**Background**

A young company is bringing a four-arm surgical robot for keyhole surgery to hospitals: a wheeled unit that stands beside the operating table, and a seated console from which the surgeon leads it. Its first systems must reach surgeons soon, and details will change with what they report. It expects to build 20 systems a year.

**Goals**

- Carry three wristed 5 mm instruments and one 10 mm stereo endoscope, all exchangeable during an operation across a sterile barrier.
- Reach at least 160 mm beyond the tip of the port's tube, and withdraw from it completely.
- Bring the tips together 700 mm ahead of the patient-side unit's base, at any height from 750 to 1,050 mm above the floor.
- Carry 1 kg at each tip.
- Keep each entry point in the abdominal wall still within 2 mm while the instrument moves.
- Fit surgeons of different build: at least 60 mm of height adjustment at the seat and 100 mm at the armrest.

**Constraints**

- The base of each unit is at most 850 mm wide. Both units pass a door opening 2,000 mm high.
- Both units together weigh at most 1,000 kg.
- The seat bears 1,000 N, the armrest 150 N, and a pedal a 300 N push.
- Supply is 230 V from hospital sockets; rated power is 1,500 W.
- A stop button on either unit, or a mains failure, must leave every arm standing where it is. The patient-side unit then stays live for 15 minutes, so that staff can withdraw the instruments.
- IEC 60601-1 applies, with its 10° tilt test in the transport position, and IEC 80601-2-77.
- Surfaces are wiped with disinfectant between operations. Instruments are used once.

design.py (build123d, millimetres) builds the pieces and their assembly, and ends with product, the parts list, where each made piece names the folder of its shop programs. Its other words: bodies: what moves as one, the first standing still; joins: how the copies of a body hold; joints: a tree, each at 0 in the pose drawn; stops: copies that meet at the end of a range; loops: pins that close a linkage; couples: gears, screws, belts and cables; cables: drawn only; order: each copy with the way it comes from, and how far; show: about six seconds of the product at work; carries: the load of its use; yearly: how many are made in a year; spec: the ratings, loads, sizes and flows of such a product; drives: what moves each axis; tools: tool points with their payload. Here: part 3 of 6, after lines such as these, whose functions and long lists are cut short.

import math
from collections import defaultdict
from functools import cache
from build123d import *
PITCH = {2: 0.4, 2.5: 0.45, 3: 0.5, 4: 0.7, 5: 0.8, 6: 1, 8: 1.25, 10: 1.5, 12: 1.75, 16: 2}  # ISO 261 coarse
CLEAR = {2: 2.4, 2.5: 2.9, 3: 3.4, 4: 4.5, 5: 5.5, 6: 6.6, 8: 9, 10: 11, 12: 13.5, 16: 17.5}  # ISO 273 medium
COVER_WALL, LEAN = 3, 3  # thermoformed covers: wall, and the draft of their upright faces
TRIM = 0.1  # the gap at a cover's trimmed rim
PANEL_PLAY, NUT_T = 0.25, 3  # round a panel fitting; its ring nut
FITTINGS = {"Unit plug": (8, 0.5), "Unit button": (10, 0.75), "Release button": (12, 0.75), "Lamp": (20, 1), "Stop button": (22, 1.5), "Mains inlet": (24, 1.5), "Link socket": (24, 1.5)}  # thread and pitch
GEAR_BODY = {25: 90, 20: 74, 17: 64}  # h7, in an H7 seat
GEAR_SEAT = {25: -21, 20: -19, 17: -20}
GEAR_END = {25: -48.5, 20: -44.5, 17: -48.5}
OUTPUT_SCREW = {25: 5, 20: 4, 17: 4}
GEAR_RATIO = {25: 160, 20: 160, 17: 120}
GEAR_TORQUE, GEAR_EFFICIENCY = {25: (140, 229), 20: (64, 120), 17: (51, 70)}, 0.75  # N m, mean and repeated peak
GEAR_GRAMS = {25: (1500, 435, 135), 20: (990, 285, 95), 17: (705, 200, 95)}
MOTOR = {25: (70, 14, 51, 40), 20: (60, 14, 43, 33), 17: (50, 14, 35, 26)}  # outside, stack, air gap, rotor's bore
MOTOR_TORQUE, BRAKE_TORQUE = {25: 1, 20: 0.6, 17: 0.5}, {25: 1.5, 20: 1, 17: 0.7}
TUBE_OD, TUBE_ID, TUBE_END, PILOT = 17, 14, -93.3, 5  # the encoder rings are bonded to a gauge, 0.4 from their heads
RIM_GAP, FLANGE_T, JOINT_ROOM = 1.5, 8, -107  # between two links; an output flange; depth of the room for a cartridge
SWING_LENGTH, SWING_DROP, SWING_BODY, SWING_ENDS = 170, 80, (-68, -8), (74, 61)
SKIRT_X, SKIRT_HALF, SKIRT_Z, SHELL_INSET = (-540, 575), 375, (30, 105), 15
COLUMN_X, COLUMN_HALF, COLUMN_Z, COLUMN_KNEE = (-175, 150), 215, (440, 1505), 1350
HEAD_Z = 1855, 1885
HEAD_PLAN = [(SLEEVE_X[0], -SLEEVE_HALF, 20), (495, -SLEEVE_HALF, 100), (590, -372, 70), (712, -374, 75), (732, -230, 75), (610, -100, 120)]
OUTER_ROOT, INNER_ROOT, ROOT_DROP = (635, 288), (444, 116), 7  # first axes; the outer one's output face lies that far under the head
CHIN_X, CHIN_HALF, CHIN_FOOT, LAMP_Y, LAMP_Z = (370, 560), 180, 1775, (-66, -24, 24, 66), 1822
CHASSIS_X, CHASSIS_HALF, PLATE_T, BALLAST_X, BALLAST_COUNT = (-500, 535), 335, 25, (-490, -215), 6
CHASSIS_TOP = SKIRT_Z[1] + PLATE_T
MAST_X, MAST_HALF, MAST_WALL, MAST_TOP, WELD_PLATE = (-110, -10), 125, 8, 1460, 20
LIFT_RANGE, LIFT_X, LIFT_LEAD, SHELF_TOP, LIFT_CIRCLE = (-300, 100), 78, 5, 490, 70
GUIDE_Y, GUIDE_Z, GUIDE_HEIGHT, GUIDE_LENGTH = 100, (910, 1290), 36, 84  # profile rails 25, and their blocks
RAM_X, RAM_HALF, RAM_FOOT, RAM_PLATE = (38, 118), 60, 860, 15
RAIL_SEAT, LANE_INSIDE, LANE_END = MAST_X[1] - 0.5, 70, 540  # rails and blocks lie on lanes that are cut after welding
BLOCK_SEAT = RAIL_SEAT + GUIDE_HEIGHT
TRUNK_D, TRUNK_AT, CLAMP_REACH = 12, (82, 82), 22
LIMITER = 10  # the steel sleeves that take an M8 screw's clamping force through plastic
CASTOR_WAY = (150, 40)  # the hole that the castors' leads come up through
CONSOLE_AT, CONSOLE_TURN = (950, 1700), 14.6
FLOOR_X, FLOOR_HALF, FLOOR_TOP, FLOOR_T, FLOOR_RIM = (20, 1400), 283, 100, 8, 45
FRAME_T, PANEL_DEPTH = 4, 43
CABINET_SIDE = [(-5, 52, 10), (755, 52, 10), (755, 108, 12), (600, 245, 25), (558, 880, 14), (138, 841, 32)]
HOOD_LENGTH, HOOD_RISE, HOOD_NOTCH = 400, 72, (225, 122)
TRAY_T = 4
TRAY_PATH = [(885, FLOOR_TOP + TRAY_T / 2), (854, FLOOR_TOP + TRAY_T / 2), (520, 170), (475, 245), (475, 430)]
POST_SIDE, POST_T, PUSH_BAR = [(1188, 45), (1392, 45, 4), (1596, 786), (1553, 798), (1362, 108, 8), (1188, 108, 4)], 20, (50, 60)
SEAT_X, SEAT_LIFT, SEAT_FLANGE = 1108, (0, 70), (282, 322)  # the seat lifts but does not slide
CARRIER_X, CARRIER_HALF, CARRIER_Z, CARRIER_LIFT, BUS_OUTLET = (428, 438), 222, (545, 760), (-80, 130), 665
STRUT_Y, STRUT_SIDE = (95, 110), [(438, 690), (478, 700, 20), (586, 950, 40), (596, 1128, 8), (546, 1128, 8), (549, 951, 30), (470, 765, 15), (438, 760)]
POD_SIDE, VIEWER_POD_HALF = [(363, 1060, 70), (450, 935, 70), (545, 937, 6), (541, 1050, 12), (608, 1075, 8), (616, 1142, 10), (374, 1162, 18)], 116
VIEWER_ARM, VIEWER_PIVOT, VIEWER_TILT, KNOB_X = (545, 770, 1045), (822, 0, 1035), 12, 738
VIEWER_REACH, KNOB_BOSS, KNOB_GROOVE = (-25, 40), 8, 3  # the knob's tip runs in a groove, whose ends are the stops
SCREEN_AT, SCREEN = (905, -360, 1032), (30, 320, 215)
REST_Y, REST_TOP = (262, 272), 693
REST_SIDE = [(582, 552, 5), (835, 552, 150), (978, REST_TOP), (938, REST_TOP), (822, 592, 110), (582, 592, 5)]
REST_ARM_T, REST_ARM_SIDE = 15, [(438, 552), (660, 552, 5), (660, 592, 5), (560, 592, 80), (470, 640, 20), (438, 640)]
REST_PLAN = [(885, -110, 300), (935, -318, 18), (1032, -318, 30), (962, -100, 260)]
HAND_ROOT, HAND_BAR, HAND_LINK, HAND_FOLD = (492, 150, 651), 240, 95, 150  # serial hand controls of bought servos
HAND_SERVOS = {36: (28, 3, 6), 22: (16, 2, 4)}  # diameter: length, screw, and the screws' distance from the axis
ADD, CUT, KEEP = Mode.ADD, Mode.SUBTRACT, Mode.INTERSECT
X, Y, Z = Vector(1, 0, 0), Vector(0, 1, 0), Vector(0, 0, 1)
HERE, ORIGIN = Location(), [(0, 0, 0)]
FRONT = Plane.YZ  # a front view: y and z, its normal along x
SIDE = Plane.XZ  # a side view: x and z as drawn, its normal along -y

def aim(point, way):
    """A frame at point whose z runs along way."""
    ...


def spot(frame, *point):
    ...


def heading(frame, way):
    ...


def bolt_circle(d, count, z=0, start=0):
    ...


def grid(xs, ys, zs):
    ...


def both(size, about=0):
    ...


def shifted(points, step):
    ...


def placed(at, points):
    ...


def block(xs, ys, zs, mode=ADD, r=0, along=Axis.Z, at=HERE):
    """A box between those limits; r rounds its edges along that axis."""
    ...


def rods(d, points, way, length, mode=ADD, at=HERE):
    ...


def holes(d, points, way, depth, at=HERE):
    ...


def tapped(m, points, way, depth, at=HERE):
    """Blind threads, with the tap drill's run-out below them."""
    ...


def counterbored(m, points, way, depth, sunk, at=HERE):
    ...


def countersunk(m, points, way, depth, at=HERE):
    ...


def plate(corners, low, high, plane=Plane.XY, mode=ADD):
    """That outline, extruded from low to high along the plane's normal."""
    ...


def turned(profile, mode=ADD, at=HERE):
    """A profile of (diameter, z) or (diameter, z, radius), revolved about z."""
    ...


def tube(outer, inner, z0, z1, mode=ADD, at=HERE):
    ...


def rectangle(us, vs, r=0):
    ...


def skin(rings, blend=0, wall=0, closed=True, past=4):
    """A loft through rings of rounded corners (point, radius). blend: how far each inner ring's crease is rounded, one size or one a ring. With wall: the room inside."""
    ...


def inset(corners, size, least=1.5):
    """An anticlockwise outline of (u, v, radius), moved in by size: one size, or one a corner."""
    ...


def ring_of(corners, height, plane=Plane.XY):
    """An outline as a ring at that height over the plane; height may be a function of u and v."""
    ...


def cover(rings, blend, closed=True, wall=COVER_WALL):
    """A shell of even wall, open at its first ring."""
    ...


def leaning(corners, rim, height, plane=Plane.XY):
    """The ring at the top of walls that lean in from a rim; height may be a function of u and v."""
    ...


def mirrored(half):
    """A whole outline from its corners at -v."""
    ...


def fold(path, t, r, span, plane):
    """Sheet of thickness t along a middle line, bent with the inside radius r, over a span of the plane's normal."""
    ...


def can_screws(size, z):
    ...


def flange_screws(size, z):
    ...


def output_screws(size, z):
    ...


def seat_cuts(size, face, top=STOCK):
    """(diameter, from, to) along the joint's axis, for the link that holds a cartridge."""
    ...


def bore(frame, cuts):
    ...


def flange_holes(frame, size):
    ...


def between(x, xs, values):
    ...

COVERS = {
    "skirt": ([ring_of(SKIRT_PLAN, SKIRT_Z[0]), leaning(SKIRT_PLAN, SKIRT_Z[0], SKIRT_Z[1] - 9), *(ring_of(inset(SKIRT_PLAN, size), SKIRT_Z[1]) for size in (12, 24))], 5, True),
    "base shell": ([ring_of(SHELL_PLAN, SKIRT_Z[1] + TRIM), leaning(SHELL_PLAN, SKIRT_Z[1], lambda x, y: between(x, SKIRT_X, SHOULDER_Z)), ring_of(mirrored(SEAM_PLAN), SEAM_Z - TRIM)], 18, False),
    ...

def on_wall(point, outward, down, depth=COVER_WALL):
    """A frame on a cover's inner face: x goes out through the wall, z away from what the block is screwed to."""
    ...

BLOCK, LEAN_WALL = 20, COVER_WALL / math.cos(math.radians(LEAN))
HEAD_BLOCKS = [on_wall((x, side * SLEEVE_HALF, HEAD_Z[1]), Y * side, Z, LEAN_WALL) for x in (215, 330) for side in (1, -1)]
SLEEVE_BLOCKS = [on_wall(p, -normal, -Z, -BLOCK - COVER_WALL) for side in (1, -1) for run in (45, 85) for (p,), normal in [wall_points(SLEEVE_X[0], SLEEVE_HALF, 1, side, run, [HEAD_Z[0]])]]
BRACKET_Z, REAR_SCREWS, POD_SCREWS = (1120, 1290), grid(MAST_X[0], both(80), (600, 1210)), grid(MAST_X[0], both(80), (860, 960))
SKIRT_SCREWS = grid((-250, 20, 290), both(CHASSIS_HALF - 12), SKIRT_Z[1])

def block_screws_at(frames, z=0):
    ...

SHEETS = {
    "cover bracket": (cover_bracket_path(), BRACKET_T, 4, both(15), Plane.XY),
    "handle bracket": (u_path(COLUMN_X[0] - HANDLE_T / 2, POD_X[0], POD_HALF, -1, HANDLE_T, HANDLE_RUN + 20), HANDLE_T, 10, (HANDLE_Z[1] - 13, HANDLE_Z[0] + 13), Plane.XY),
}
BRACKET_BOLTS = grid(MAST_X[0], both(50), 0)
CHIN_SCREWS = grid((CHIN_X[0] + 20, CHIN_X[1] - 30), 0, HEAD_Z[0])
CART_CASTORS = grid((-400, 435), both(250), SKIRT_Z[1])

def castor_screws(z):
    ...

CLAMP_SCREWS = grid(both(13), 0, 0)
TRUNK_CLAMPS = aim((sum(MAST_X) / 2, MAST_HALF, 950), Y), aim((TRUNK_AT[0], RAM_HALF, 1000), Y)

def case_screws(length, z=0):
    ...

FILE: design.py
# Electrical units: sizes, grams and what they are
CASES = {
    "Mains supply": ((280, 130, 85), 4200, "medical power supply 230 V to 48 V 1500 W, fanless, current limit set to 15.6 A"),
    "Battery": ((260, 170, 100), 6500, "LiFePO4 battery pack 48 V 12 Ah with protection, thermistor and charger"),
    "Computer": ((240, 200, 70), 3400, "fanless control and video computer 24 V 60 W"),
    "Lift drive": ((150, 100, 40), 600, "servo drive 48 V 20 A with brake output and safe torque off"),
    "Contactor": ((110, 90, 80), 700, "two-channel safety relay with contactor 48 V 40 A"),
    "Converter": ((150, 100, 40), 650, "DC converter 48 V to 24 V 480 W"),
    "Distributor": ((130, 90, 36), 350, "bus distributor 48 V and 24 V, five ways, 3 A slow fuses, with CAN terminators"),
    "Console supply": ((160, 110, 50), 1200, "medical power supply 230 V to 24 V 600 W, fanless"),
}
CART_CASES = {"Mains supply": (340, -235), "Battery": (340, -65), "Computer": (340, 160), "Lift drive": (-20, 250), "Contactor": (-110, -250), "Converter": (70, -250)}
CART_EARTH, HEAD_EARTH = Vector(165, -160, CHASSIS_TOP), Vector(190, 100, HEAD_Z[1])
FOOT_SCREWS, BALLAST_SCREWS = grid((-170, 20, 80), both(150), CHASSIS_TOP), grid(sum(BALLAST_X) / 2, both(150), 0)


@cache
def make_chassis():
    with BuildPart() as chassis:
        plate(rectangle(CHASSIS_X, both(CHASSIS_HALF), 40), SKIRT_Z[1], CHASSIS_TOP)
        holes(12, FOOT_SCREWS, -Z, PLATE_T)
        holes(16, shifted(BALLAST_SCREWS, Z * CHASSIS_TOP), -Z, PLATE_T)
        tapped(8, [p + q for p in CART_CASTORS for q in castor_screws(0)], Z, 14)
        tapped(5, SKIRT_SCREWS, Z, 11)
        tapped(5, [CART_EARTH], -Z, 11)
        holes(25, [(*CASTOR_WAY, CHASSIS_TOP)], -Z, PLATE_T)
        tapped(5, [p + Vector(*at) for name, at in CART_CASES.items() for p in case_screws(CASES[name][0][0], CHASSIS_TOP)], -Z, 10)
    return chassis.part


@cache
def make_ballast():
    with BuildPart() as weight:
        plate(rectangle(BALLAST_X, both(CHASSIS_HALF - 15), 30), 0, PLATE_T)
        holes(CLEAR[16], BALLAST_SCREWS, Z, PLATE_T)
    return weight.part


RAIL_ENDS = GUIDE_Z[0] + LIFT_RANGE[0] - GUIDE_LENGTH / 2, GUIDE_Z[1] + LIFT_RANGE[1] + GUIDE_LENGTH / 2
LIFT_RAIL_HOLES = tuple(range(580, 1421, 60))
LIFT_RAIL_SCREWS = tuple(z for z in LIFT_RAIL_HOLES if all(abs(z - guide) > GUIDE_LENGTH / 2 + 6 for guide in GUIDE_Z))
BUFFER_Z = RAIL_ENDS[0] - 9, RAIL_ENDS[1] + 9
MAST_FOOT = CHASSIS_TOP + WELD_PLATE
MAST_EXITS = grid(sum(MAST_X) / 2, MAST_HALF, (230, 1050))


@cache
def make_mast():
    back, front = MAST_X
    with BuildPart() as mast:
        block(MAST_X, both(MAST_HALF), (MAST_FOOT, MAST_TOP), r=2 * MAST_WALL)
        block((back + MAST_WALL, front - MAST_WALL), both(MAST_HALF - MAST_WALL), (MAST_FOOT, MAST_TOP), CUT, MAST_WALL)
        plate([(front, MAST_TOP), (back, MAST_TOP), (back, MAST_TOP + back - front)], *both(MAST_HALF), SIDE, CUT)
        for side in (1, -1):
            block((RAIL_SEAT, front), (side * LANE_INSIDE, side * MAST_HALF), (LANE_END, MAST_TOP), CUT)
        holes(6, grid(front, both(GUIDE_Y), LIFT_RAIL_SCREWS + BUFFER_Z), -X, MAST_WALL)
        holes(6, [p + Z * z for p in BRACKET_BOLTS for z in BRACKET_Z], X, MAST_WALL)
        holes(8, REAR_SCREWS + POD_SCREWS, X, MAST_WALL)
        holes(14, [(back, 0, 910)], X, MAST_WALL)
        holes(5, CLAMP_SCREWS, -Z, MAST_WALL, TRUNK_CLAMPS[0])
        holes(25, MAST_EXITS, -Y, MAST_WALL)
    return mast.part


@cache
def make_mast_foot():
    with BuildPart() as foot:
        plate(rectangle((-200, 110), both(175), 15), CHASSIS_TOP, MAST_FOOT)
        holes(CLEAR[12], FOOT_SCREWS, Z, WELD_PLATE)
    return foot.part


def lift_screws(z, start=0):
    return shifted(bolt_circle(LIFT_CIRCLE, 4, z, start), X * LIFT_X)


@cache
def make_shelf():
    with BuildPart() as shelf:
        plate([(MAST_X[1], -70), (LIFT_X + 52, -52, 30), (LIFT_X + 52, 52, 30), (MAST_X[1], 70)], SHELF_TOP - WELD_PLATE, SHELF_TOP)
        holes(57.5, [(LIFT_X, 0, SHELF_TOP)], -Z, WELD_PLATE)
        holes(CLEAR[6], lift_screws(SHELF_TOP, 45), -Z, WELD_PLATE)
    return shelf.part


LANTERN = 85  # its length


@cache
def make_lantern():
    """Carries the lift motor, and has a hole for the key of the coupling."""
    with BuildPart() as lantern:
        tube(88, 58, -LANTERN, 0)
        tapped(6, bolt_circle(LIFT_CIRCLE, 4, 0, 45), -Z, 17)
        tapped(6, bolt_circle(LIFT_CIRCLE, 4, -LANTERN, 45), Z, 14)
        holes(12, [(13.5, 20, 11 + 41 - LANTERN)], Y, 30)
    return lantern.part


@cache
def make_lift_motor():
    with BuildPart() as motor:
        turned([(0, -180), (58, -180), (58, -8), (88, -8), (88, 0), (57.9, 0), (57.9, 3), (14.1, 3), (14.1, -20), (0, -20)])
        holes(CLEAR[6], bolt_circle(LIFT_CIRCLE, 4, 0, 45), -Z, 8)
    return motor.part


@cache
def make_rod(d, z0, z1):
    with BuildPart() as rod:
        rods(d, [(0, 0, z0)], Z, z1 - z0)
    return rod.part


COUPLING_SCREWS = grid(13.5, 5, (9, 41))


@cache
def make_coupling():
    with BuildPart() as coupling:
        turned([(14, 0), (40, 0), (40, 50), (17, 50), (17, 26), (14, 26)])
        block((0, 20), both(0.75), (0, 50), CUT)
        holes(4, COUPLING_SCREWS, -Y, 15)
        holes(CLEAR[4], COUPLING_SCREWS, -Y, 5)
        holes(7.5, COUPLING_SCREWS, Y, 15)
    return coupling.part


@cache
def make_screw_support():
    """Fixed end unit FK20."""
    with BuildPart() as support:
        turned([(34.1, -32), (57, -32), (57, 0), (85, 0), (85, 15), (34.1, 15), (34.1, 10), (38.1, 10), (38.1, -10), (34.1, -10)])
        holes(CLEAR[6], bolt_circle(LIFT_CIRCLE, 4, 0, 45), Z, 15)
    return support.part


@cache
def make_support_ring():
    with BuildPart() as ring:
        turned([(20, -32), (34, -32), (34, -9.95), (38, -9.95), (38, 9.95), (34, 9.95), (34, 15), (20, 15)])
    return ring.part


@cache
def make_ball_screw():
    top = RAM_FOOT + LIFT_RANGE[1] + 60 - SHELF_TOP
    with BuildPart() as screw:
        turned([(0, -68), (17, -68), (17, -40), (20, -40), (20, 15), (25, 15), (25, top), (0, top)])
    return screw.part


@cache
def make_ball_nut():
    with BuildPart() as nut:
        turned([(25.1, -10), (63, -10), (63, 0), (39.9, 0), (39.9, 41), (25.1, 41)])
        holes(CLEAR[6], bolt_circle(51, 4, 0, 45), -Z, 10)
    return nut.part


@cache
def make_lift_rail():
    with BuildPart() as rail:
        block((0, 22), both(11.5), RAIL_ENDS)
        counterbored(6, grid(22, 0, LIFT_RAIL_HOLES), -X, 22, 9)
    return rail.part


GUIDE_SCREWS = grid(GUIDE_HEIGHT, both(17.5), both(17.5))


@cache
def make_lift_block():
    with BuildPart() as runner:
        block((5.5, GUIDE_HEIGHT), both(24), both(GUIDE_LENGTH / 2))
        block((0, 22.05), both(11.55), both(GUIDE_LENGTH), CUT)
        holes(6, GUIDE_SCREWS, -X, 9)
    return runner.part


@cache
def make_rail_buffer():
    with BuildPart() as buffer:
        block((0, 22), both(22), both(9), r=3, along=Axis.X)
        counterbored(6, [(22, 0, 0)], -X, 22, 9)
    return buffer.part


@cache
def make_standoff_post(reach):
    with BuildPart() as post:
        with BuildSketch():
            RegularPolygon(8.5, 6, major_radius=False)
        extrude(amount=reach)
        rods(8, ORIGIN, -Z, 8)
        holes(8, [(0, 0, reach)], -Z, 16)
    return post.part


POSTS = {"Cover post": MAST_X[0] - COLUMN_X[0] - COVER_WALL, "Handle standoff": MAST_X[0] - COLUMN_X[0]}
RAM_ENDS = RAM_FOOT + WELD_PLATE, HEAD_Z[0] - WELD_PLATE
RAM_BOLTS = [p + Vector(RAM_X[0] - GUIDE_HEIGHT, y, z) for p in GUIDE_SCREWS for y in both(GUIDE_Y) for z in GUIDE_Z]
HEAD_BOLTS = grid((72, 128), (-170, -115, 115, 170), HEAD_Z[0])
BACK_SCREWS = grid(RAM_X[0], both(30), (1420, 1780))


@cache
def make_ram():
    with BuildPart() as ram:
        block(RAM_X, both(RAM_HALF), RAM_ENDS, r=2 * MAST_WALL)
        block((RAM_X[0] + MAST_WALL, RAM_X[1] - MAST_WALL), both(RAM_HALF - MAST_WALL), RAM_ENDS, CUT, MAST_WALL)
        holes(5, BACK_SCREWS, X, MAST_WALL)
        holes(5, CLAMP_SCREWS, -Z, MAST_WALL, TRUNK_CLAMPS[1])
    return ram.part


@cache
def ram_back_blank():
    with BuildPart() as blank:
        block((RAM_X[0] - RAM_PLATE, RAM_X[0]), both(GUIDE_Y + 30), (RAM_FOOT, GUIDE_Z[1] + 45), r=10, along=Axis.X)
        holes(CLEAR[6], RAM_BOLTS, -X, RAM_PLATE)
    return blank.part


@cache
def make_ram_back():
    with BuildPart() as back:
        add(ram_back_blank())
        for side in (1, -1):
            block((RAM_X[0] - RAM_PLATE, BLOCK_SEAT), (side * LANE_INSIDE, side * 2 * GUIDE_Y), (RAM_FOOT, RAM_ENDS[1]), CUT)
    return back.part


def nut_screws(z):
    return shifted(bolt_circle(51, 4, z, 45), X * LIFT_X)


@cache
def make_ram_foot():
    with BuildPart() as foot:
        plate(rectangle((RAM_X[0], RAM_X[1] + 10), both(RAM_HALF + 10), 8), RAM_FOOT, RAM_ENDS[0])
        holes(40.5, [(LIFT_X, 0, RAM_FOOT)], Z, WELD_PLATE)
        tapped(6, nut_screws(RAM_FOOT), Z, 12)
    return foot.part


@cache
def make_ram_top():
    with BuildPart() as top:
        plate(rectangle((RAM_X[0], 148), both(190), 10), RAM_ENDS[1], HEAD_Z[0])
        holes(12, HEAD_BOLTS, -Z, WELD_PLATE)
        holes(22, [(*TRUNK_AT, HEAD_Z[0])], -Z, WELD_PLATE)
    return top.part


@cache
def make_sleeve_back():
    with BuildPart() as panel:
        block((RAM_X[0] - 2, RAM_X[0]), both(198), (1385, HEAD_Z[0]), r=6, along=Axis.X)
        holes(CLEAR[5], BACK_SCREWS, -X, 2)
    return panel.part


# ---- Head
A1_SEATS = [aim((OUTER_ROOT[0], y, HEAD_Z[0] - ROOT_DROP), -Z) for y in both(OUTER_ROOT[1])]
HANGERS = [Pos(INNER_ROOT[0], y, HEAD_Z[0]) for y in both(INNER_ROOT[1])]
HANGER_LENGTH, HANGER_SCREWS = ROOT_DROP + SWING_DROP, bolt_circle(92, 6)
RIB_X, RIB_Y, RIB_SCREWS, DISTRIBUTOR_AT = (160, 560), 190, (180, 300, 420, 540), (290, 0)


@cache
def make_head_plate():
    t = HEAD_Z[1] - HEAD_Z[0]
    with BuildPart() as head:
        plate(inset(mirrored(HEAD_PLAN), 1), *HEAD_Z)
        for seat in A1_SEATS:
            bore(seat, seat_cuts(25, 0)[1:])
            holes(4, flange_screws(25, GEAR_SEAT[25]), -Z, t, seat)
        for at in HANGERS:
            holes(72, ORIGIN, Z, t, at)
            holes(CLEAR[6], HANGER_SCREWS, Z, t, at)
        countersunk(12, shifted(HEAD_BOLTS, Z * t), -Z, t)
        holes(22, [(*TRUNK_AT, HEAD_Z[0])], Z, t)
        holes(CLEAR[5], block_screws_at(SLEEVE_BLOCKS) + block_screws_at(HEAD_BLOCKS, -t), Z, t)
        holes(8, [(CHIN_X[1] - 45, 24, HEAD_Z[0])], Z, t)
        tapped(5, CHIN_SCREWS, Z, 12)
        tapped(5, [HEAD_EARTH], -Z, 11)
        tapped(8, grid(RIB_SCREWS, both(RIB_Y), HEAD_Z[1]), -Z, 18)
        tapped(5, shifted(case_screws(CASES["Distributor"][0][0], HEAD_Z[1]), Vector(*DISTRIBUTOR_AT)), -Z, 10)
    return head.part


@cache
def make_head_rib():
    with BuildPart() as rib:
        block(RIB_X, both(10), (0, 40))
        holes(CLEAR[8], grid(RIB_SCREWS, 0, 0), Z, 40)
    return rib.part


@cache
def make_hanger():
    floor = FLANGE_T - HANGER_LENGTH
    with BuildPart() as hanger:
        turned([(72, 0), (110, 0), (110, 1 - HANGER_LENGTH), (108, -HANGER_LENGTH), (TUBE_OD, -HANGER_LENGTH), (TUBE_OD, floor), (72, floor)])
        flange_holes(Pos(0, 0, -HANGER_LENGTH), 25)
        tapped(6, HANGER_SCREWS, -Z, 17)
    return hanger.part


# ---- Console: floor and cabinet
CONSOLE = Pos(*CONSOLE_AT, 0) * Rot(0, 0, CONSOLE_TURN)
CONSOLE_CASTORS = grid((215, 1290), both(200), FLOOR_TOP - FLOOR_T)
CONSOLE_CASES = {"Computer": (190, -20, 90), "Console supply": (370, 205, 0)}  # place and turn
FRAME_SCREWS, POST_SCREWS, TIES = grid((70, 280, 490, 710), 0, 68), grid((1225, 1360), 0, 68), grid(TRAY_PATH[-1][0] - TRAY_T / 2 - 10, 0, 410) + grid(190, 0, 750) + grid(52, 0, FLOOR_TOP + 12)
PANEL_BLOCKS = grid(110, 0, 215) + grid(620, 0, 125) + grid((240, 500), 0, 805)
HOOD_AT = Pos(CABINET_SIDE[-1][0] + 12, 0, CABINET_SIDE[-1][1] + 1.2) * Rot(0, -math.degrees(math.atan2(880 - 841, 558 - 138)), 0)
HOOD_BLOCKS = [on_wall((0, y, 0), -X, Z, LEAN_WALL) for y in both(180)]
COWL_PLAN = mirrored([(1400, 282, 12), (1205, 282, 14), (1235, 150, 60), (1290, 70, 90)])
COWL_BLOCKS = [on_wall((FLOOR_X[1], y, FLOOR_TOP), X, Z, LEAN_WALL) for y in both(90)]
CARRIER_COLUMN_X, COLUMN_SCREWS, SEAT_SCREWS = 370, grid(both(64), both(86), 0), grid(both(72), both(62), 0)
BACK_FOOT, TRAY_FOOT = grid(TIES[2].X, both(200), FLOOR_TOP), grid(872, both(200), FLOOR_TOP)
TRAY_SLOPE = aim((TRAY_PATH[2][0], 0, TRAY_PATH[2][1]), (TRAY_PATH[2][1] - TRAY_PATH[1][1], 0, TRAY_PATH[1][0] - TRAY_PATH[2][0])) * Pos(0, 0, TRAY_T / 2)
PEDALS, TRAY_BUTTONS = {"Yellow pedal": grid(50, both(60), 0), "Blue pedal": grid(145, both(55), 0)}, grid((130, 165), -190, 0)
BACK_PATH = [(88, FLOOR_TOP + 1), (12, FLOOR_TOP + 1), tuple(spot(HOOD_AT, -8, 0, -1))[::2], tuple(spot(HOOD_AT, 34, 0, -1))[::2]]
BACK_WAY = Vector(BACK_PATH[1][1] - BACK_PATH[2][1], 0, BACK_PATH[2][0] - BACK_PATH[1][0]).normalized()
BACK_SOCKETS = [Vector(between(260, (BACK_PATH[1][1], BACK_PATH[2][1]), (BACK_PATH[1][0], BACK_PATH[2][0])), y, 260) + BACK_WAY for y in (140, -140)]
FLOOR_HOLES, CONSOLE_EARTH = grid(CARRIER_COLUMN_X, 125, FLOOR_TOP) + grid(SEAT_X, 0, FLOOR_TOP), Vector(77, 230, FLOOR_TOP)


def l_bracket(reach, rise, width):
    """Hole patterns lie at the origin, and at rise on the leg; reach is to the leg's inner face."""
    return [(-width / 2, 1.5), (reach + 1.5, 1.5), (reach + 1.5, rise + width / 2)], 3, 3, both(width / 2), SIDE


# Brackets of a hand control: reach, rise and width
YOKES = {"root bracket": (HAND_ROOT[0] - CARRIER_X[1] - 3, 18, 36), "root yoke": (29, 18, 36), "wrist yoke": (58, 42, 22), "wrist bow": (42, 40, 22)}
SHEETS |= {name: l_bracket(*sizes) for name, sizes in YOKES.items()}
SHEETS |= {
    "floor beam": ([(side * (FLOOR_HALF - FLOOR_T / 2), z) for side, z in ((-1, FLOOR_RIM), (-1, FLOOR_TOP - FLOOR_T / 2), (1, FLOOR_TOP - FLOOR_T / 2), (1, FLOOR_RIM))], FLOOR_T, 12, FLOOR_X, FRONT),
    "back panel": (BACK_PATH, 2, 3, both(FLOOR_HALF - 1), SIDE),
    "foot tray": (TRAY_PATH, TRAY_T, 6, both(FLOOR_HALF - 1), SIDE),
}


def side_panel_rings(side):
    rim, face = (-side * (FLOOR_HALF + FRAME_T + depth) for depth in (TRIM, PANEL_DEPTH))
    return [ring_of(CABINET_SIDE, rim, SIDE), leaning(CABINET_SIDE, rim, face + side * 8, SIDE), *(ring_of(inset(CABINET_SIDE, size, 5), face, SIDE) for size in (10, 20))]


HOOD_HALF = FLOOR_HALF + FRAME_T + PANEL_DEPTH - 4
HOOD_PLAN = mirrored([(0, -HOOD_HALF, 30), (HOOD_LENGTH, -HOOD_HALF, 30), (HOOD_LENGTH, -HOOD_NOTCH[1], 16), (HOOD_NOTCH[0], -HOOD_NOTCH[1], 16)])
HOOD_TOP = mirrored([(100, 110 - HOOD_HALF, 30), (HOOD_LENGTH - 90, 110 - HOOD_HALF, 20), (HOOD_LENGTH - 90, -HOOD_NOTCH[1] - 25, 12), (HOOD_NOTCH[0] - 25, -HOOD_NOTCH[1] - 25, 25)])
COVERS |= {
    "left panel": (side_panel_rings(-1), 5, True),
    "right panel": (side_panel_rings(1), 5, True),
    "hood": ([ring_of(HOOD_PLAN, TRIM), leaning(HOOD_PLAN, 0, 38), *(ring_of(inset(HOOD_TOP, size, 6), HOOD_RISE) for size in (0, 16))], (16, 7), True),
    "rear cowl": ([ring_of(COWL_PLAN, FLOOR_TOP + TRIM), leaning(COWL_PLAN, FLOOR_TOP, FLOOR_TOP + 38), *(ring_of(inset(COWL_PLAN, size, 8), FLOOR_TOP + 53) for size in (24, 36))], 8, True),
}


def console_case(name):
    x, y, turn = CONSOLE_CASES[name]
    return Pos(x, y, FLOOR_TOP) * Rot(0, 0, turn)


@cache
def make_floor_beam():
    with BuildPart() as beam:
        fold(*SHEETS["floor beam"])
        holes(8, [p + q for p in CONSOLE_CASTORS for q in castor_screws(0)], Z, FLOOR_T)
        holes(8, shifted(COLUMN_SCREWS, Vector(CARRIER_COLUMN_X, 0, FLOOR_TOP)) + shifted(SEAT_SCREWS, Vector(SEAT_X, 0, FLOOR_TOP)), -Z, FLOOR_T)
        holes(5, [CONSOLE_EARTH, *TRAY_FOOT, *(p for name in CONSOLE_CASES for p in placed(console_case(name), case_screws(CASES[name][0][0])))], -Z, FLOOR_T)
        holes(CLEAR[5], block_screws_at(COWL_BLOCKS) + BACK_FOOT, -Z, FLOOR_T)
        for d, p in zip((25, 14), FLOOR_HOLES):
            holes(d, [p], -Z, FLOOR_T)
        for side in (Y, -Y):
            holes(6, shifted(FRAME_SCREWS, side * FLOOR_HALF), -side, FLOOR_T)
            holes(8, shifted(POST_SCREWS, side * FLOOR_HALF), -side, FLOOR_T)
    return beam.part


@cache
def make_side_frame():
    with BuildPart() as frame:
        plate(CABINET_SIDE, *both(FRAME_T / 2), SIDE)
        for d, points in ((CLEAR[6], FRAME_SCREWS + TIES), (CLEAR[5], PANEL_BLOCKS)):
            holes(d, shifted(points, -Y * FRAME_T), Y, 2 * FRAME_T)
    return frame.part


TIE_SCREWS = grid(10, both(200), 0)


@cache
def make_tie_bar():
    with BuildPart() as bar:
        block(both(10), both(FLOOR_HALF), both(10))
        for side in (Y, -Y):
            tapped(6, [side * FLOOR_HALF], -side, 15)
        tapped(5, TIE_SCREWS, -X, 10)
    return bar.part


@cache
def make_back_panel():
    with BuildPart() as panel:
        fold(*SHEETS["back panel"])
        holes(CLEAR[5], [*BACK_FOOT, CONSOLE_EARTH], Z, 2)
        holes(CLEAR[5], block_screws_at(HOOD_BLOCKS), -Z, 2, HOOD_AT)
        holes(24 + PANEL_PLAY, BACK_SOCKETS, -BACK_WAY, 2)
    return panel.part


@cache
def make_foot_tray():
    with BuildPart() as tray:
        fold(*SHEETS["foot tray"])
        holes(CLEAR[5], TRAY_FOOT, Z, TRAY_T)
        holes(CLEAR[5], shifted(TIE_SCREWS, TIES[0]), X, TRAY_T)
        holes(CLEAR[5], [p + q for points in PEDALS.values() for p in points for q in grid(both(24), 0, 0)], -Z, TRAY_T, TRAY_SLOPE)
        holes(6, sum(PEDALS.values(), []), -Z, TRAY_T, TRAY_SLOPE)
        holes(12 + PANEL_PLAY, TRAY_BUTTONS, -Z, TRAY_T, TRAY_SLOPE)
    return tray.part


@cache
def make_pedal():
    with BuildPart() as pedal:
        add(skin([ring_of(rectangle(both(44), both(36), 8), 0), ring_of(rectangle(both(44), both(36), 8), 14), ring_of(rectangle(both(40), both(32), 8), lambda x, y: 24 + x / 8)], 3))
        holes(5, grid(both(24), 0, 0), Z, 10)
    return pedal.part


@cache
def make_handle_post():
    with BuildPart() as post:
        plate(POST_SIDE, *both(POST_T / 2), SIDE)
        holes(CLEAR[8], shifted(POST_SCREWS, -Y * POST_T), Y, 2 * POST_T)
        tapped(8, ORIGIN, -Z, 20, PUSH_BAR_AT)
    return post.part


PUSH_BAR_AT = aim((Vector(POST_SIDE[2][0], 0, POST_SIDE[2][1]) + Vector(POST_SIDE[3][0], 0, POST_SIDE[3][1])) / 2, (POST_SIDE[3][1] - POST_SIDE[2][1], 0, POST_SIDE[2][0] - POST_SIDE[3][0]))
PUSH_BAR_SCREWS = grid(0, both(FLOOR_HALF + POST_T / 2), PUSH_BAR[1])


@cache
def make_push_bar():
    with BuildPart() as bar:
        block(both(PUSH_BAR[0] / 2), both(FLOOR_HALF + POST_T + 7), (0, PUSH_BAR[1]), r=12, along=Axis.Y)
        holes(LIMITER + 0.2, PUSH_BAR_SCREWS, -Z, PUSH_BAR[1])
        holes(14, PUSH_BAR_SCREWS, -Z, PUSH_BAR[1] - 25)
    return bar.part


# ---- Console: seat
@cache
def make_seat_column():
    with BuildPart() as column:
        block(both(87), both(80), (0, 10), r=8)
        block(both(50), both(42), (10, 172), r=14)
        rods(14, grid(both(20), both(47), 10), Z, 162, CUT)
        block(both(42.1), both(34.1), (12, 172), CUT, 8)
        holes(CLEAR[8], SEAT_SCREWS, Z, 10)
    return column.part


SEAT_TOP_SCREWS, SEAT_BOLTS = grid(both(28), both(20), 0), grid(both(60), both(55), 0)


@cache
def make_seat_ram():
    top = SEAT_FLANGE[0] - FLOOR_TOP
    with BuildPart() as ram:
        block(both(42), both(34), (12.1, top), r=8)
        holes(8, shifted(SEAT_TOP_SCREWS, Z * top), -Z, 20)
    return ram.part


@cache
def make_seat_flange():
    high = SEAT_FLANGE[1] - SEAT_FLANGE[0]
    with BuildPart() as flange:
        turned([(0, 0), (194, 0), (200, 3), (200, high - 3), (194, high), (0, high)])
        counterbored(8, shifted(SEAT_TOP_SCREWS, Z * high), -Z, high, high - 15)
        holes(CLEAR[8], SEAT_BOLTS, Z, high)
    return flange.part


SEAT_PLAN, SEAT_BAND = mirrored([(900, -205, 90), (1130, -232, 400), (1318, -200, 70)]), (446, 464)
BACK_ROWS = [(500, 1312, 195), (535, 1285, 205), (650, 1256, 205), (760, 1305, 150), (950, 1345, 115), (985, 1352, 75)]  # z, x and half the width of its band


def backrest(near, far, slim, taper=0):
    rings = []
    for k, (z, x, half) in enumerate(BACK_ROWS):
        depth = far if isinstance(far, (int, float)) else far[k]
        rings.append(ring_of(mirrored([(x + near, slim - half, 4), (x + depth, slim + taper - half, 6)]), z + slim * ((k == 0) - (k == len(BACK_ROWS) - 1))))
    return skin(rings, 22)


@cache
def make_back_band():
    return backrest(-10, 10, 0)


@cache
def make_back_cushion():
    with BuildPart() as cushion:
        add(backrest(-22, 0, 12))
        add(make_back_band(), mode=CUT)
    return cushion.part


@cache
def make_back_shell():
    with BuildPart() as shell:
        add(backrest(0, (44, 66, 74, 36, 24, 18), 8, 14))
        add(make_back_band(), mode=CUT)
    return shell.part


@cache
def make_seat_shell():
    with BuildPart() as shell:
        add(skin([ring_of(inset(SEAT_PLAN, 85), 388), ring_of(inset(SEAT_PLAN, 6), SEAT_BAND[0])]))
        block(both(78, SEAT_X + 12), both(80), (SEAT_FLANGE[1], 395), r=16)
        plate([(1180, 348), (1352, 372, 30), (1352, 512), (1328, 512), (1328, 396, 14), (1180, 376)], *both(32), SIDE)
        add(make_back_shell(), mode=CUT)
        holes(8, shifted(SEAT_BOLTS, Vector(SEAT_X, 0, SEAT_FLANGE[1])), Z, 20)
    return shell.part


@cache
def make_seat_band():
    with BuildPart() as band:
        add(skin([ring_of(inset(SEAT_PLAN, 4), SEAT_BAND[0]), ring_of(SEAT_PLAN, sum(SEAT_BAND) / 2), ring_of(inset(SEAT_PLAN, 4), SEAT_BAND[1])], 5))
    return band.part


@cache
def make_seat_cushion():
    with BuildPart() as cushion:
        add(skin([ring_of(inset(SEAT_PLAN, 6), SEAT_BAND[1]), ring_of(inset(SEAT_PLAN, 16), SEAT_BAND[1] + 22), ring_of(inset(SEAT_PLAN, 60), SEAT_BAND[1] + 30)], 10))
    return cushion.part


# ---- Console: carrier, armrest and viewer
CARRIER_BOLTS, STRUT_SCREWS = grid(CARRIER_X[0], both(55), (615, 715)), grid(CARRIER_X[0], 0, (708, 745))
REST_ARM_SCREWS, REST_SCREWS, PAD_SCREWS = grid(CARRIER_X[0], both(REST_Y[0] - REST_ARM_T / 2), (565, 627)), grid((598, 622, 646), 0, 572), grid(955, both(sum(REST_Y) / 2), REST_TOP)
COWL_SCREWS, HUB_SCREWS = grid(sum(CARRIER_X) / 2, both(60), CARRIER_Z[1]), grid((560, 580), 0, VIEWER_ARM[2] - 15)
POD_TIE = (400, 0, 1125)
ARM_BOLTS, POD_BOLTS, MONITOR_SCREWS = grid((558, 582), 0, VIEWER_ARM[2]), grid(570, 0, (1088, 1112)), grid(568, 0, (968, 996))


def root_frame(side):
    """The root bracket's frame: z points outboard."""
    return Plane((HAND_ROOT[0], side * (HAND_ROOT[1] + 15), HAND_ROOT[2]), -X, Y * side).location

def root_screws(x):
    return grid(x, both(10), YOKES["root bracket"][1] + 6)


@cache
def make_carrier_column():
    with BuildPart() as column:
        block(both(78), both(100), (0, 8), r=8)
        block(both(48), both(68), (8, 470), r=10)
        holes(CLEAR[8], COLUMN_SCREWS, Z, 8)
    return column.part


@cache
def make_carrier_tube():
    with BuildPart() as outer:
        block(both(58), both(78), (200, 628), r=14)
        block(both(48.1), both(68.1), (200, 618), CUT, 10)
        holes(8, shifted(CARRIER_BOLTS, Vector(-CARRIER_COLUMN_X, 0, -FLOOR_TOP)), -X, 9)
    return outer.part


@cache
def make_carrier_plate():
    t = CARRIER_X[1] - CARRIER_X[0]
    with BuildPart() as carrier:
        block(CARRIER_X, both(CARRIER_HALF), (CARRIER_Z[0], CARRIER_Z[1] - 45), r=12, along=Axis.X)
        block(CARRIER_X, both(REST_Y[0] + 4), (CARRIER_Z[0], 645), r=6, along=Axis.X)
        block(CARRIER_X, both(STRUT_Y[1] + 4), CARRIER_Z, r=6, along=Axis.X)
        holes(CLEAR[8], CARRIER_BOLTS, X, t)
        holes(CLEAR[6], [p + Y * y for p in STRUT_SCREWS for y in both(sum(STRUT_Y) / 2)], X, t)
        holes(CLEAR[8], REST_ARM_SCREWS, X, t)
        holes(4, [p for side in (1, -1) for p in placed(root_frame(side), root_screws(HAND_ROOT[0] - CARRIER_X[1]))], -X, t)
        holes(14, [(CARRIER_X[0], 0, BUS_OUTLET)], X, t)
        tapped(4, COWL_SCREWS, -Z, 11)
    return carrier.part


@cache
def make_rest_arm():
    with BuildPart() as reach:
        plate(REST_ARM_SIDE, *both(REST_ARM_T / 2), SIDE)
        tapped(8, [(CARRIER_X[1], 0, p.Z) for p in REST_ARM_SCREWS[:2]], X, 17)
        holes(6, shifted(REST_SCREWS, -Y * REST_ARM_T), Y, 2 * REST_ARM_T)
    return reach.part


@cache
def make_rest_bracket():
    t = REST_Y[1] - REST_Y[0]
    with BuildPart() as bracket:
        plate(REST_SIDE, *both(t / 2), SIDE)
        holes(CLEAR[6], shifted(REST_SCREWS, -Y * t), Y, 2 * t)
        tapped(5, [(PAD_SCREWS[0].X, 0, REST_TOP)], -Z, 12)
    return bracket.part


@cache
def make_rest_plate():
    with BuildPart() as rest:
        plate(inset(mirrored(REST_PLAN), 2), REST_TOP, REST_TOP + 6)
        countersunk(5, shifted(PAD_SCREWS, 6 * Z), -Z, 6)
    return rest.part


@cache
def make_rest_pad():
    plan, low = mirrored(REST_PLAN), REST_TOP + 6
    with BuildPart() as pad:
        add(skin([ring_of(plan, low), leaning(plan, low, low + 15), ring_of(inset(plan, 9), low + 22)], 4))
    return pad.part


@cache
def make_strut():
    t = STRUT_Y[1] - STRUT_Y[0]
    with BuildPart() as strut:
        plate(STRUT_SIDE, *both(t / 2), SIDE)
        tapped(6, shifted(STRUT_SCREWS, X * 10), X, 14)
        for d, points in ((CLEAR[6], HUB_SCREWS), (6, MONITOR_SCREWS), (4, POD_BOLTS)):
            holes(d, shifted(points, -Y * t), Y, 2 * t)
    return strut.part


COWL_X, COWL_HALF, COWL_TOP = (398, 500), STRUT_Y[0] - 1, 850


@cache
def make_carrier_cowl():
    with BuildPart() as cowl:
        block(COWL_X, both(COWL_HALF), (CARRIER_Z[1], COWL_TOP), r=16)
        block((COWL_X[0] + 2.5, COWL_X[1] - 2.5), both(COWL_HALF - 2.5), (CARRIER_Z[1] + 3, COWL_TOP), CUT, 13.5)
        holes(CLEAR[4], COWL_SCREWS, Z, 3)
    return cowl.part


@cache
def make_cowl_lid():
    plan = rectangle((COWL_X[0] - 6, COWL_X[1]), both(COWL_HALF), 16)
    with BuildPart() as lid:
        cover([ring_of(plan, COWL_TOP), ring_of(rectangle((COWL_X[0] + 14, COWL_X[1] - 1), both(COWL_HALF - 3), 16), COWL_TOP + 32), ring_of(rectangle((COWL_X[0] + 48, COWL_X[1] - 8), both(COWL_HALF - 16), 12), COWL_TOP + 48)], 12, wall=2.5)
        plate(inset(plan, 1.5), COWL_TOP, COWL_TOP + 2)
        plate(inset(plan, 12, 6), COWL_TOP, COWL_TOP + 2, mode=CUT)
    return lid.part


@cache
def make_viewer_hub():
    with BuildPart() as hub:
        block(both(25, 570), both(STRUT_Y[0]), (VIEWER_ARM[2] - 30, VIEWER_ARM[2]))
        for side in (Y, -Y):
            tapped(6, shifted(HUB_SCREWS, side * STRUT_Y[0]), -side, 16)
        tapped(6, ARM_BOLTS, -Z, 14)
    return hub.part


@cache
def make_viewer_arm():
    x0, x1, z = VIEWER_ARM
    with BuildPart() as arm:
        block((x0, x1), both(20), (z, z + 40))
        block((x0, x1), both(16), (z + 4, z + 36), CUT)
        holes(CLEAR[6], ARM_BOLTS, Z, 4)
        holes(11, shifted(ARM_BOLTS, 40 * Z), -Z, 4)  # for the screws' heads and the key
        holes(CLEAR[8], [(KNOB_X, 0, z + 40)], -Z, 4)
    return arm.part


HINGE_SCREWS = grid(0, both(9), 0)
HINGE_LEAF, VIEWER_AT = Vector(VIEWER_PIVOT[0] - 22, 0, VIEWER_ARM[2] + 19.5), Pos(VIEWER_PIVOT) * Rot(0, -VIEWER_TILT, 0)


@cache
def make_viewer_slider():
    with BuildPart() as slider:
        block((640, HINGE_LEAF.X), both(15.5), both(15.5, HINGE_LEAF.Z))
        tapped(5, shifted(HINGE_SCREWS, HINGE_LEAF), -X, 12)
        with BuildSketch(Plane.XY.offset(HINGE_LEAF.Z + 15.5)):
            with Locations((KNOB_X - sum(VIEWER_REACH) / 2, 0)):
                SlotCenterToCenter(VIEWER_REACH[1] - VIEWER_REACH[0] - 0.4, 8.4)
        extrude(amount=-KNOB_GROOVE, mode=CUT)
    return slider.part


@cache
def make_knob_boss():
    with BuildPart() as boss:
        tube(18, 8, 0, KNOB_BOSS, at=Pos(KNOB_X, 0, VIEWER_ARM[2] + 40))
    return boss.part


@cache
def make_clamp_knob():
    with BuildPart() as knob:
        turned([(0, 0), (8, 0), (8, 18), (18, 18), (18, 19), (50, 21, 3), (50, 33, 4), (0, 34)])
    return knob.part


@cache
def make_hinge_leaf():
    x, _, z = VIEWER_PIVOT
    with BuildPart() as leaf:
        block((HINGE_LEAF.X, HINGE_LEAF.X + 5), both(24), (z - 10, HINGE_LEAF.Z + 14))
        for y in (-24, 16):
            plate([(HINGE_LEAF.X + 5, z - 10), (x + 10, z - 10, 9), (x + 10, z + 10, 9), (HINGE_LEAF.X + 5, z + 10)], y, y + 8, SIDE)
        rods(8, [(x, -16, z)], Y, 32)
        holes(CLEAR[5], shifted(HINGE_SCREWS, HINGE_LEAF), X, 5)
    return leaf.part


VIEWER_BACK, VIEWER_FRONT, VIEWER_WALL, VIEWER_SCREWS = 27, 235, 2.4, grid(22, both(34), (-16, 3))


@cache
def make_hinge_tongue():
    with BuildPart() as tongue:
        plate([(-10, -10, 9), (22, -10), (22, 10), (-10, 10, 9)], *both(16), SIDE)
        block((22, VIEWER_BACK), both(42), (-22, 10))
        holes(8, [(0, -16, 0)], Y, 32)
        holes(CLEAR[5], VIEWER_SCREWS, X, 5)
    return tongue.part


@cache
def make_viewer_housing():
    rows = ((VIEWER_FRONT, 76, -62, 52), (VIEWER_FRONT - 70, 76, -76, 44), (115, 70, -84, 22), (VIEWER_BACK, 58, -56, 16))
    with BuildPart() as housing:
        cover([ring_of(rectangle(both(half), (low, high), 14), x, FRONT) for x, half, low, high in rows], 10, wall=VIEWER_WALL)
        holes(CLEAR[5], VIEWER_SCREWS, X, 8)
        holes(8, [(VIEWER_BACK, 0, -38)], X, 3)
    return housing.part


@cache
def make_viewer_optics():
    with BuildPart() as optics:
        block((VIEWER_BACK + VIEWER_WALL, VIEWER_FRONT - 10), both(50), (-30, 10), r=6, along=Axis.X)
        block((130, VIEWER_FRONT - 10), both(62), (-45, 18), r=8, along=Axis.X)
        rods(36, grid(VIEWER_FRONT - 10, both(32), -4), X, 55)
        holes(5, shifted(VIEWER_SCREWS, X * (5 + VIEWER_WALL)), X, 12)
    return optics.part


@cache
def make_eyepiece():
    rows = ((VIEWER_FRONT + 78, 66, -42, 22), (VIEWER_FRONT + 10, 70, -52, 38), (VIEWER_FRONT + 1, 71, -54, 40))
    with BuildPart() as hood:
        cover([ring_of(rectangle(both(half), (low, high), 16), x, FRONT) for x, half, low, high in rows], 0, wall=2.5)
        plate(rectangle(both(76), (-62, 52), 14), VIEWER_FRONT, VIEWER_FRONT + 2.5, FRONT)
        holes(37, grid(VIEWER_FRONT, both(32), -4), X, 4)
    return hood.part


@cache
def make_viewer_pod(side):
    levels = ((0, 0), (VIEWER_POD_HALF - 5, 0), (VIEWER_POD_HALF, 5))
    with BuildPart() as shell:
        cover([ring_of(inset(POD_SIDE, b, 4), -side * y, SIDE) for y, b in levels], 0, wall=2.5)
        block((535, 620), both(STRUT_Y[1] + 0.5), (1000, VIEWER_ARM[2] + 50), CUT)
        outside = shifted(POD_BOLTS, Y * side * VIEWER_POD_HALF)
        rods(13, outside, -Y * side, VIEWER_POD_HALF - STRUT_Y[1])
        countersunk(4, outside, -Y * side, 6)
        rods(10, [POD_TIE], Y * side, VIEWER_POD_HALF)
        if side > 0:
            holes(22.3, [(450, VIEWER_POD_HALF, 1080)], -Y, 3)
            counterbored(3, shifted([POD_TIE], Y * VIEWER_POD_HALF), -Y, VIEWER_POD_HALF, VIEWER_POD_HALF - 3)
        else:
            holes(2.3, [POD_TIE], -Y, 12)
    return shell.part


SCREEN_FRAME = Pos(SCREEN_AT) * Rot(0, 4, 0)
VESA = grid(0, both(37.5), both(37.5))  # VESA 75


@cache
def make_monitor_arm():
    root, elbow, end = Vector(590, -STRUT_Y[1] - 26, 1005), Vector(760, -300, 996), Vector(SCREEN_AT[0] - 45, SCREEN_AT[1], 996)
    with BuildPart() as arm:
        block((548, 612), (-STRUT_Y[1] - 6, -STRUT_Y[1]), (955, 1020), r=16, along=Axis.Y)
        for a, b, half in ((root, elbow, 17), (elbow, end, 20)):
            block(both(half), both(14), (0, (b - a).length), r=5, at=Plane(a, Z - (b - a).normalized() * (b - a).normalized().Z, b - a).location)
        for p, d in ((root, 44), (elbow, 42), (end, 38)):
            rods(d, [p - Z * 24], Z, 52)
        block((-50, -4), both(14), (-22, 14), r=4, along=Axis.X, at=SCREEN_FRAME)
        block((-4, 0), both(47), both(47), r=8, along=Axis.X, at=SCREEN_FRAME)
        holes(CLEAR[4], VESA, -X, 4, SCREEN_FRAME)
        counterbored(6, shifted(MONITOR_SCREWS, -Y * (STRUT_Y[1] + 60)), Y, 60, 54)
    return arm.part


@cache
def make_screen():
    deep, wide, high = SCREEN
    with BuildPart() as screen:
        block((0, deep - 12), both(wide / 2 - 14), both(high / 2 - 18), r=10, along=Axis.X)
        block((deep - 12, deep), both(wide / 2), both(high / 2), r=8, along=Axis.X)
        block((deep - 1, deep), both(wide / 2 - 8), both(high / 2 - 8), CUT)
        holes(4, VESA, X, 8)
    return screen.part


@cache
def make_screen_glass():
    deep, wide, high = SCREEN
    with BuildPart() as glass:
        block((deep - 1, deep), both(wide / 2 - 9.5), both(high / 2 - 9.5))
    return glass.part


# ---- Console: hand controls
def servo_screws(d, z=0):
    return grid(0, both(HAND_SERVOS[d][2]), z)


def servo_holes(d, at=HERE):
    holes(CLEAR[HAND_SERVOS[d][1]], servo_screws(d), Z, 3, at)


@cache
def make_hand_servo(d):
    length, m, _ = HAND_SERVOS[d]
    with BuildPart() as case:
        turned([(0, 0), (d, 0), (d, length), (0.6 * d + 0.1, length), (0.6 * d + 0.1, length - 6), (0, length - 6)])
        holes(m, servo_screws(d), Z, 6)
    return case.part


@cache
def make_hand_output(d):
    length, m, _ = HAND_SERVOS[d]
    with BuildPart() as disc:
        rods(0.6 * d, [(0, 0, length - 5.9)], Z, 7.9)
        holes(m, servo_screws(d, length + 2), -Z, 6)
    return disc.part


def leg_frame(name, outside=False):
    reach, rise, _ = YOKES[name]
    return Plane((reach + 3 * outside, 0, rise), Z, X if outside else -X).location


@cache
def make_yoke(name):
    d = YOKES[name][2]
    with BuildPart() as yoke:
        fold(*SHEETS[name])
        servo_holes(d)
        if name == "root bracket":
            holes(CLEAR[4], root_screws(YOKES[name][0]), X, 3)
        else:
            servo_holes(d, leg_frame(name) * Pos(0, 0, -3))
    return yoke.part


@cache
def make_hand_bar():
    """z = 0 is the pocket's floor, which lies on top."""
    with BuildPart() as bar:
        block((-23, HAND_BAR + 23), both(22), (-26, 3), r=12)
        block((-20, HAND_BAR + 20), both(19), (-26, 0), CUT, 9.5)
        for x in (0, HAND_BAR):
            servo_holes(36, Pos(x, 0, 0))
    return bar.part


@cache
def make_hand_link():
    with BuildPart() as link:
        plate([(-17, -17, 12), (HAND_LINK + 13, -13, 10), (HAND_LINK + 13, 13, 10), (-17, 17, 12)], 0, 3)
        servo_holes(36)
        servo_holes(22, Pos(HAND_LINK, 0, 0))
    return link.part


GRIP_SERVO = Plane((-13, 0, 24), Z, X).location


@cache
def make_grip():
    """A stem along z with the thumb's rest; the finger's servo stands on its back."""
    with BuildPart() as grip:
        plate([(-20, -11), (10, -11, 3), (10, 11, 3), (-20, 11)], 0, 3)
        block((-20, -13), both(11), (3, 40))
        plate([(-20, 40), (-13, 38), (-2, 44, 3), (4, 82, 5), (-16, 82, 5)], 3, 11, SIDE)
        for y in (-11, 7):  # gussets
            plate([(-13, 3), (7, 3), (-13, 15)], y, y + 4, SIDE)
        holes(4.4, servo_screws(22, -3), -Z, 4, GRIP_SERVO)
        servo_holes(22)
        servo_holes(22, GRIP_SERVO * Pos(0, 0, -3))
    return grip.part


@cache
def make_finger_lever():
    with BuildPart() as lever:
        plate([(-9, -9, 8), (58, -13, 3), (58, -4, 3), (12, 9, 6), (-9, 9, 8)], 0, 3)
        block((24, 56), (-11, -5), (-16, 0), r=2.5)
        servo_holes(22)
    return lever.part


# ---- The parts list, and where every copy goes
PIECES, PLACES, BODIES = {}, defaultdict(list), defaultdict(list, frame=[])
JOINS, JOINTS, COUPLES, LOOPS, STOPS, DRIVES, CABLES, TOOLS, ORDER = ([] for _ in range(9))
ALUMINIUM, CAST, STEEL, STAINLESS = "aluminium 6061-T6", "aluminium A356", "mild steel S235", "stainless steel 304"


def xyz(v):
    return [round(c, 5) + 0.0 for c in v]


def made(name, material, finish, **more):
    PIECES[name] = {"folder": name.lower().replace(" ", "_"), "material": material, "finish": finish, **more}


def bought(name, what, grams, material, finish, **more):
    PIECES[name] = {"bought": what, "grams": grams, "material": material, "finish": finish, **more}


def threads(m, points, way, depth, male=False, pitch=None):
    return [{"male": male, "d": m, "pitch": pitch or PITCH[m], "from": xyz(p), "to": xyz(Vector(p) + way * depth)} for p in points]


def put(name, at, body):
    PLACES[name].append(at)
    BODIES[body].append(copy := f"{name}-{len(PLACES[name])}")
    return copy


def join(a, b, how):
    JOINS.append([a, b, how])


class Bench:
    """A list of assembly steps, with the frame and the body that its pieces go to."""

    def __init__(self, frame, body, steps=None):
        self.frame, self.body, self.steps = frame, body, [] if steps is None else steps

    def to(self, at=HERE, body=None):
        """The same steps, going on in another frame or body."""
        return Bench(self.frame * at, body or self.body, self.steps)

    def aside(self, at=HERE, body=None):
        return Bench(self.frame * at, body or self.body)

    def place(self, name, at=HERE, body=None):
        return put(name, self.frame * at, body or self.body)

    def step(self, copies, way=None, travel=0):
        self.steps.append({"put": copies, **({"from": xyz(heading(self.frame, way)), "travel": travel} if way else {})})

    def path(self, *moves):
        """The last step comes in by several straight moves, listed from its place outward."""
        self.steps[-1]["path"] = [xyz(heading(self.frame, move)) for move in moves]

    def fit(self, name, way=None, travel=0, at=HERE, body=None):
        self.step([copy := self.place(name, at, body)], way, travel)
        return copy

    def unit(self, parts, way=None, travel=0, at=HERE):
        """The parts (name, body) of one bought unit."""
        self.step(copies := [self.place(part[0], at * (part[2] if len(part) > 2 else HERE), part[1]) for part in parts], way, travel)
        return copies

    def take(self, group, name, way=None, travel=0):
        """What was built aside goes in as one."""
        self.steps.append({"group": name, "steps": group.steps})
        self.step(["@" + name], way, travel)

    def screws(self, size, points, way, kind="Screw", sunk=0):
        """Screws whose heads bear at those points and look along way. Those in metal go in with medium threadlocker."""
        name = f"{kind} {size}"
        PIECES[name] = {"bought": {"Screw": "ISO4762", "Button screw": "ISO7380", "Countersunk screw": "ISO10642", "Set screw": "ISO4026", "Tapping screw": "TAPPING"}[kind] + " " + size}
        self.step(copies := [self.place(name, aim(p, way)) for p in points], way, float(size.split("x")[1]) + 2 + sunk)
        return copies

    def pin(self, d, length, point, way, into, how="press"):
        """A dowel put in against way, with its inner end at point."""
        PIECES[name := f"Pin {d}x{length}"] = {"bought": f"ISO2338 {d}x{length}"}
        join(copy := self.fit(name, way, length + 5, aim(point, way)), into, how)
        return copy

    def joint(self, name, moves, way, span=None, point=(0, 0, 0), kind="hinge", **more):
        JOINTS.append({"name": name, "type": kind, "on": self.body, "moves": moves, "at": xyz(spot(self.frame, *point)), "axis": xyz(heading(self.frame, way)), **({"range": list(span)} if span else {}), **more})

    def via(self, point, way, body=None):
        """A point on a cable's way."""
        return [body or self.body, xyz(spot(self.frame, *point)), xyz(heading(self.frame, Vector(way).normalized()))]


def fitting(name, what, grams, finish, deep):
    """A bought lamp, socket or switch with a threaded body, and its ring nut."""
    m, pitch = FITTINGS[name]
    bought(name, f"{what}, thread M{m} x {pitch}", grams, "plastic", finish, threads=threads(m, ORIGIN, -Z, deep, True, pitch))
    bought(f"Ring nut {m}", f"ring nut M{m} x {pitch}", m / 5, "brass", "nickel", threads=threads(m, ORIGIN, Z, NUT_T, False, pitch))


def panel_fitting(bench, name, point, way, wall):
    """Through a wall from its outer face, with the ring nut behind."""
    at, deep = bench.to(aim(point, way)), -PIECES[name]["threads"][0]["to"][2]
    at.fit(name, Z, deep + 5)
    at.fit(f"Ring nut {FITTINGS[name][0]}", -Z, deep - wall + 1, Pos(0, 0, -wall - NUT_T))


def cable(d, through, finish="grey rubber"):
    CABLES.append({"d": d, "finish": finish, "through": through})


def drive(joint, by, rated, peak, speed, brake=True):
    DRIVES.append({"joint": joint, "by": list(by), "rated": rated, "peak": peak, "speed": speed, "brake": brake})


for size in GEAR_BODY:
    gear = f"strain wave reducer, high-torque hollow unit {size}, {GEAR_RATIO[size]} to 1, {GEAR_TORQUE[size][0]} N m mean, sealed, with crossed roller bearing"
    motor = f"frameless torque motor {MOTOR[size][0]} x {MOTOR[size][1]}, 48 V, {MOTOR_TORQUE[size]} N m"
    brake = f"slim spring-applied brake {BRAKE_TORQUE[size]} N m, 24 V 6 W"
    bought(f"Reducer housing {size}", gear, GEAR_GRAMS[size][0], "alloy steel", "grey steel", threads=threads(3, can_screws(size, GEAR_END[size]), Z, 10))
    bought(f"Reducer output {size}", gear, GEAR_GRAMS[size][1], "bearing steel", "bright steel", threads=threads(OUTPUT_SCREW[size], output_screws(size, 0), -Z, 10))
    bought(f"Reducer input {size}", gear, GEAR_GRAMS[size][2], "alloy steel", "bright steel")
    bought(f"Brake {size}", brake, 10 * size, "steel", "blackened steel")
    bought(f"Brake disc {size}", brake, size, "steel", "steel")
    bought(f"Stator {size}", motor, {25: 225, 20: 170, 17: 112}[size], "laminated silicon steel", "copper")
    bought(f"Rotor {size}", motor, {25: 100, 20: 72, 17: 49}[size], "steel ring with neodymium magnets", "nickel")
    made(f"Rotor shaft {size}", "stainless steel 303", "bright steel")
    made(f"Motor can {size}", ALUMINIUM, "aluminium")
made("Cable tube", ALUMINIUM, "aluminium")
made("Servo board", "FR4", "green")
bought("Rotor bearing outer", "thin section ball bearing 6705, 25 x 32 x 4", 4, "bearing steel", "bright steel")
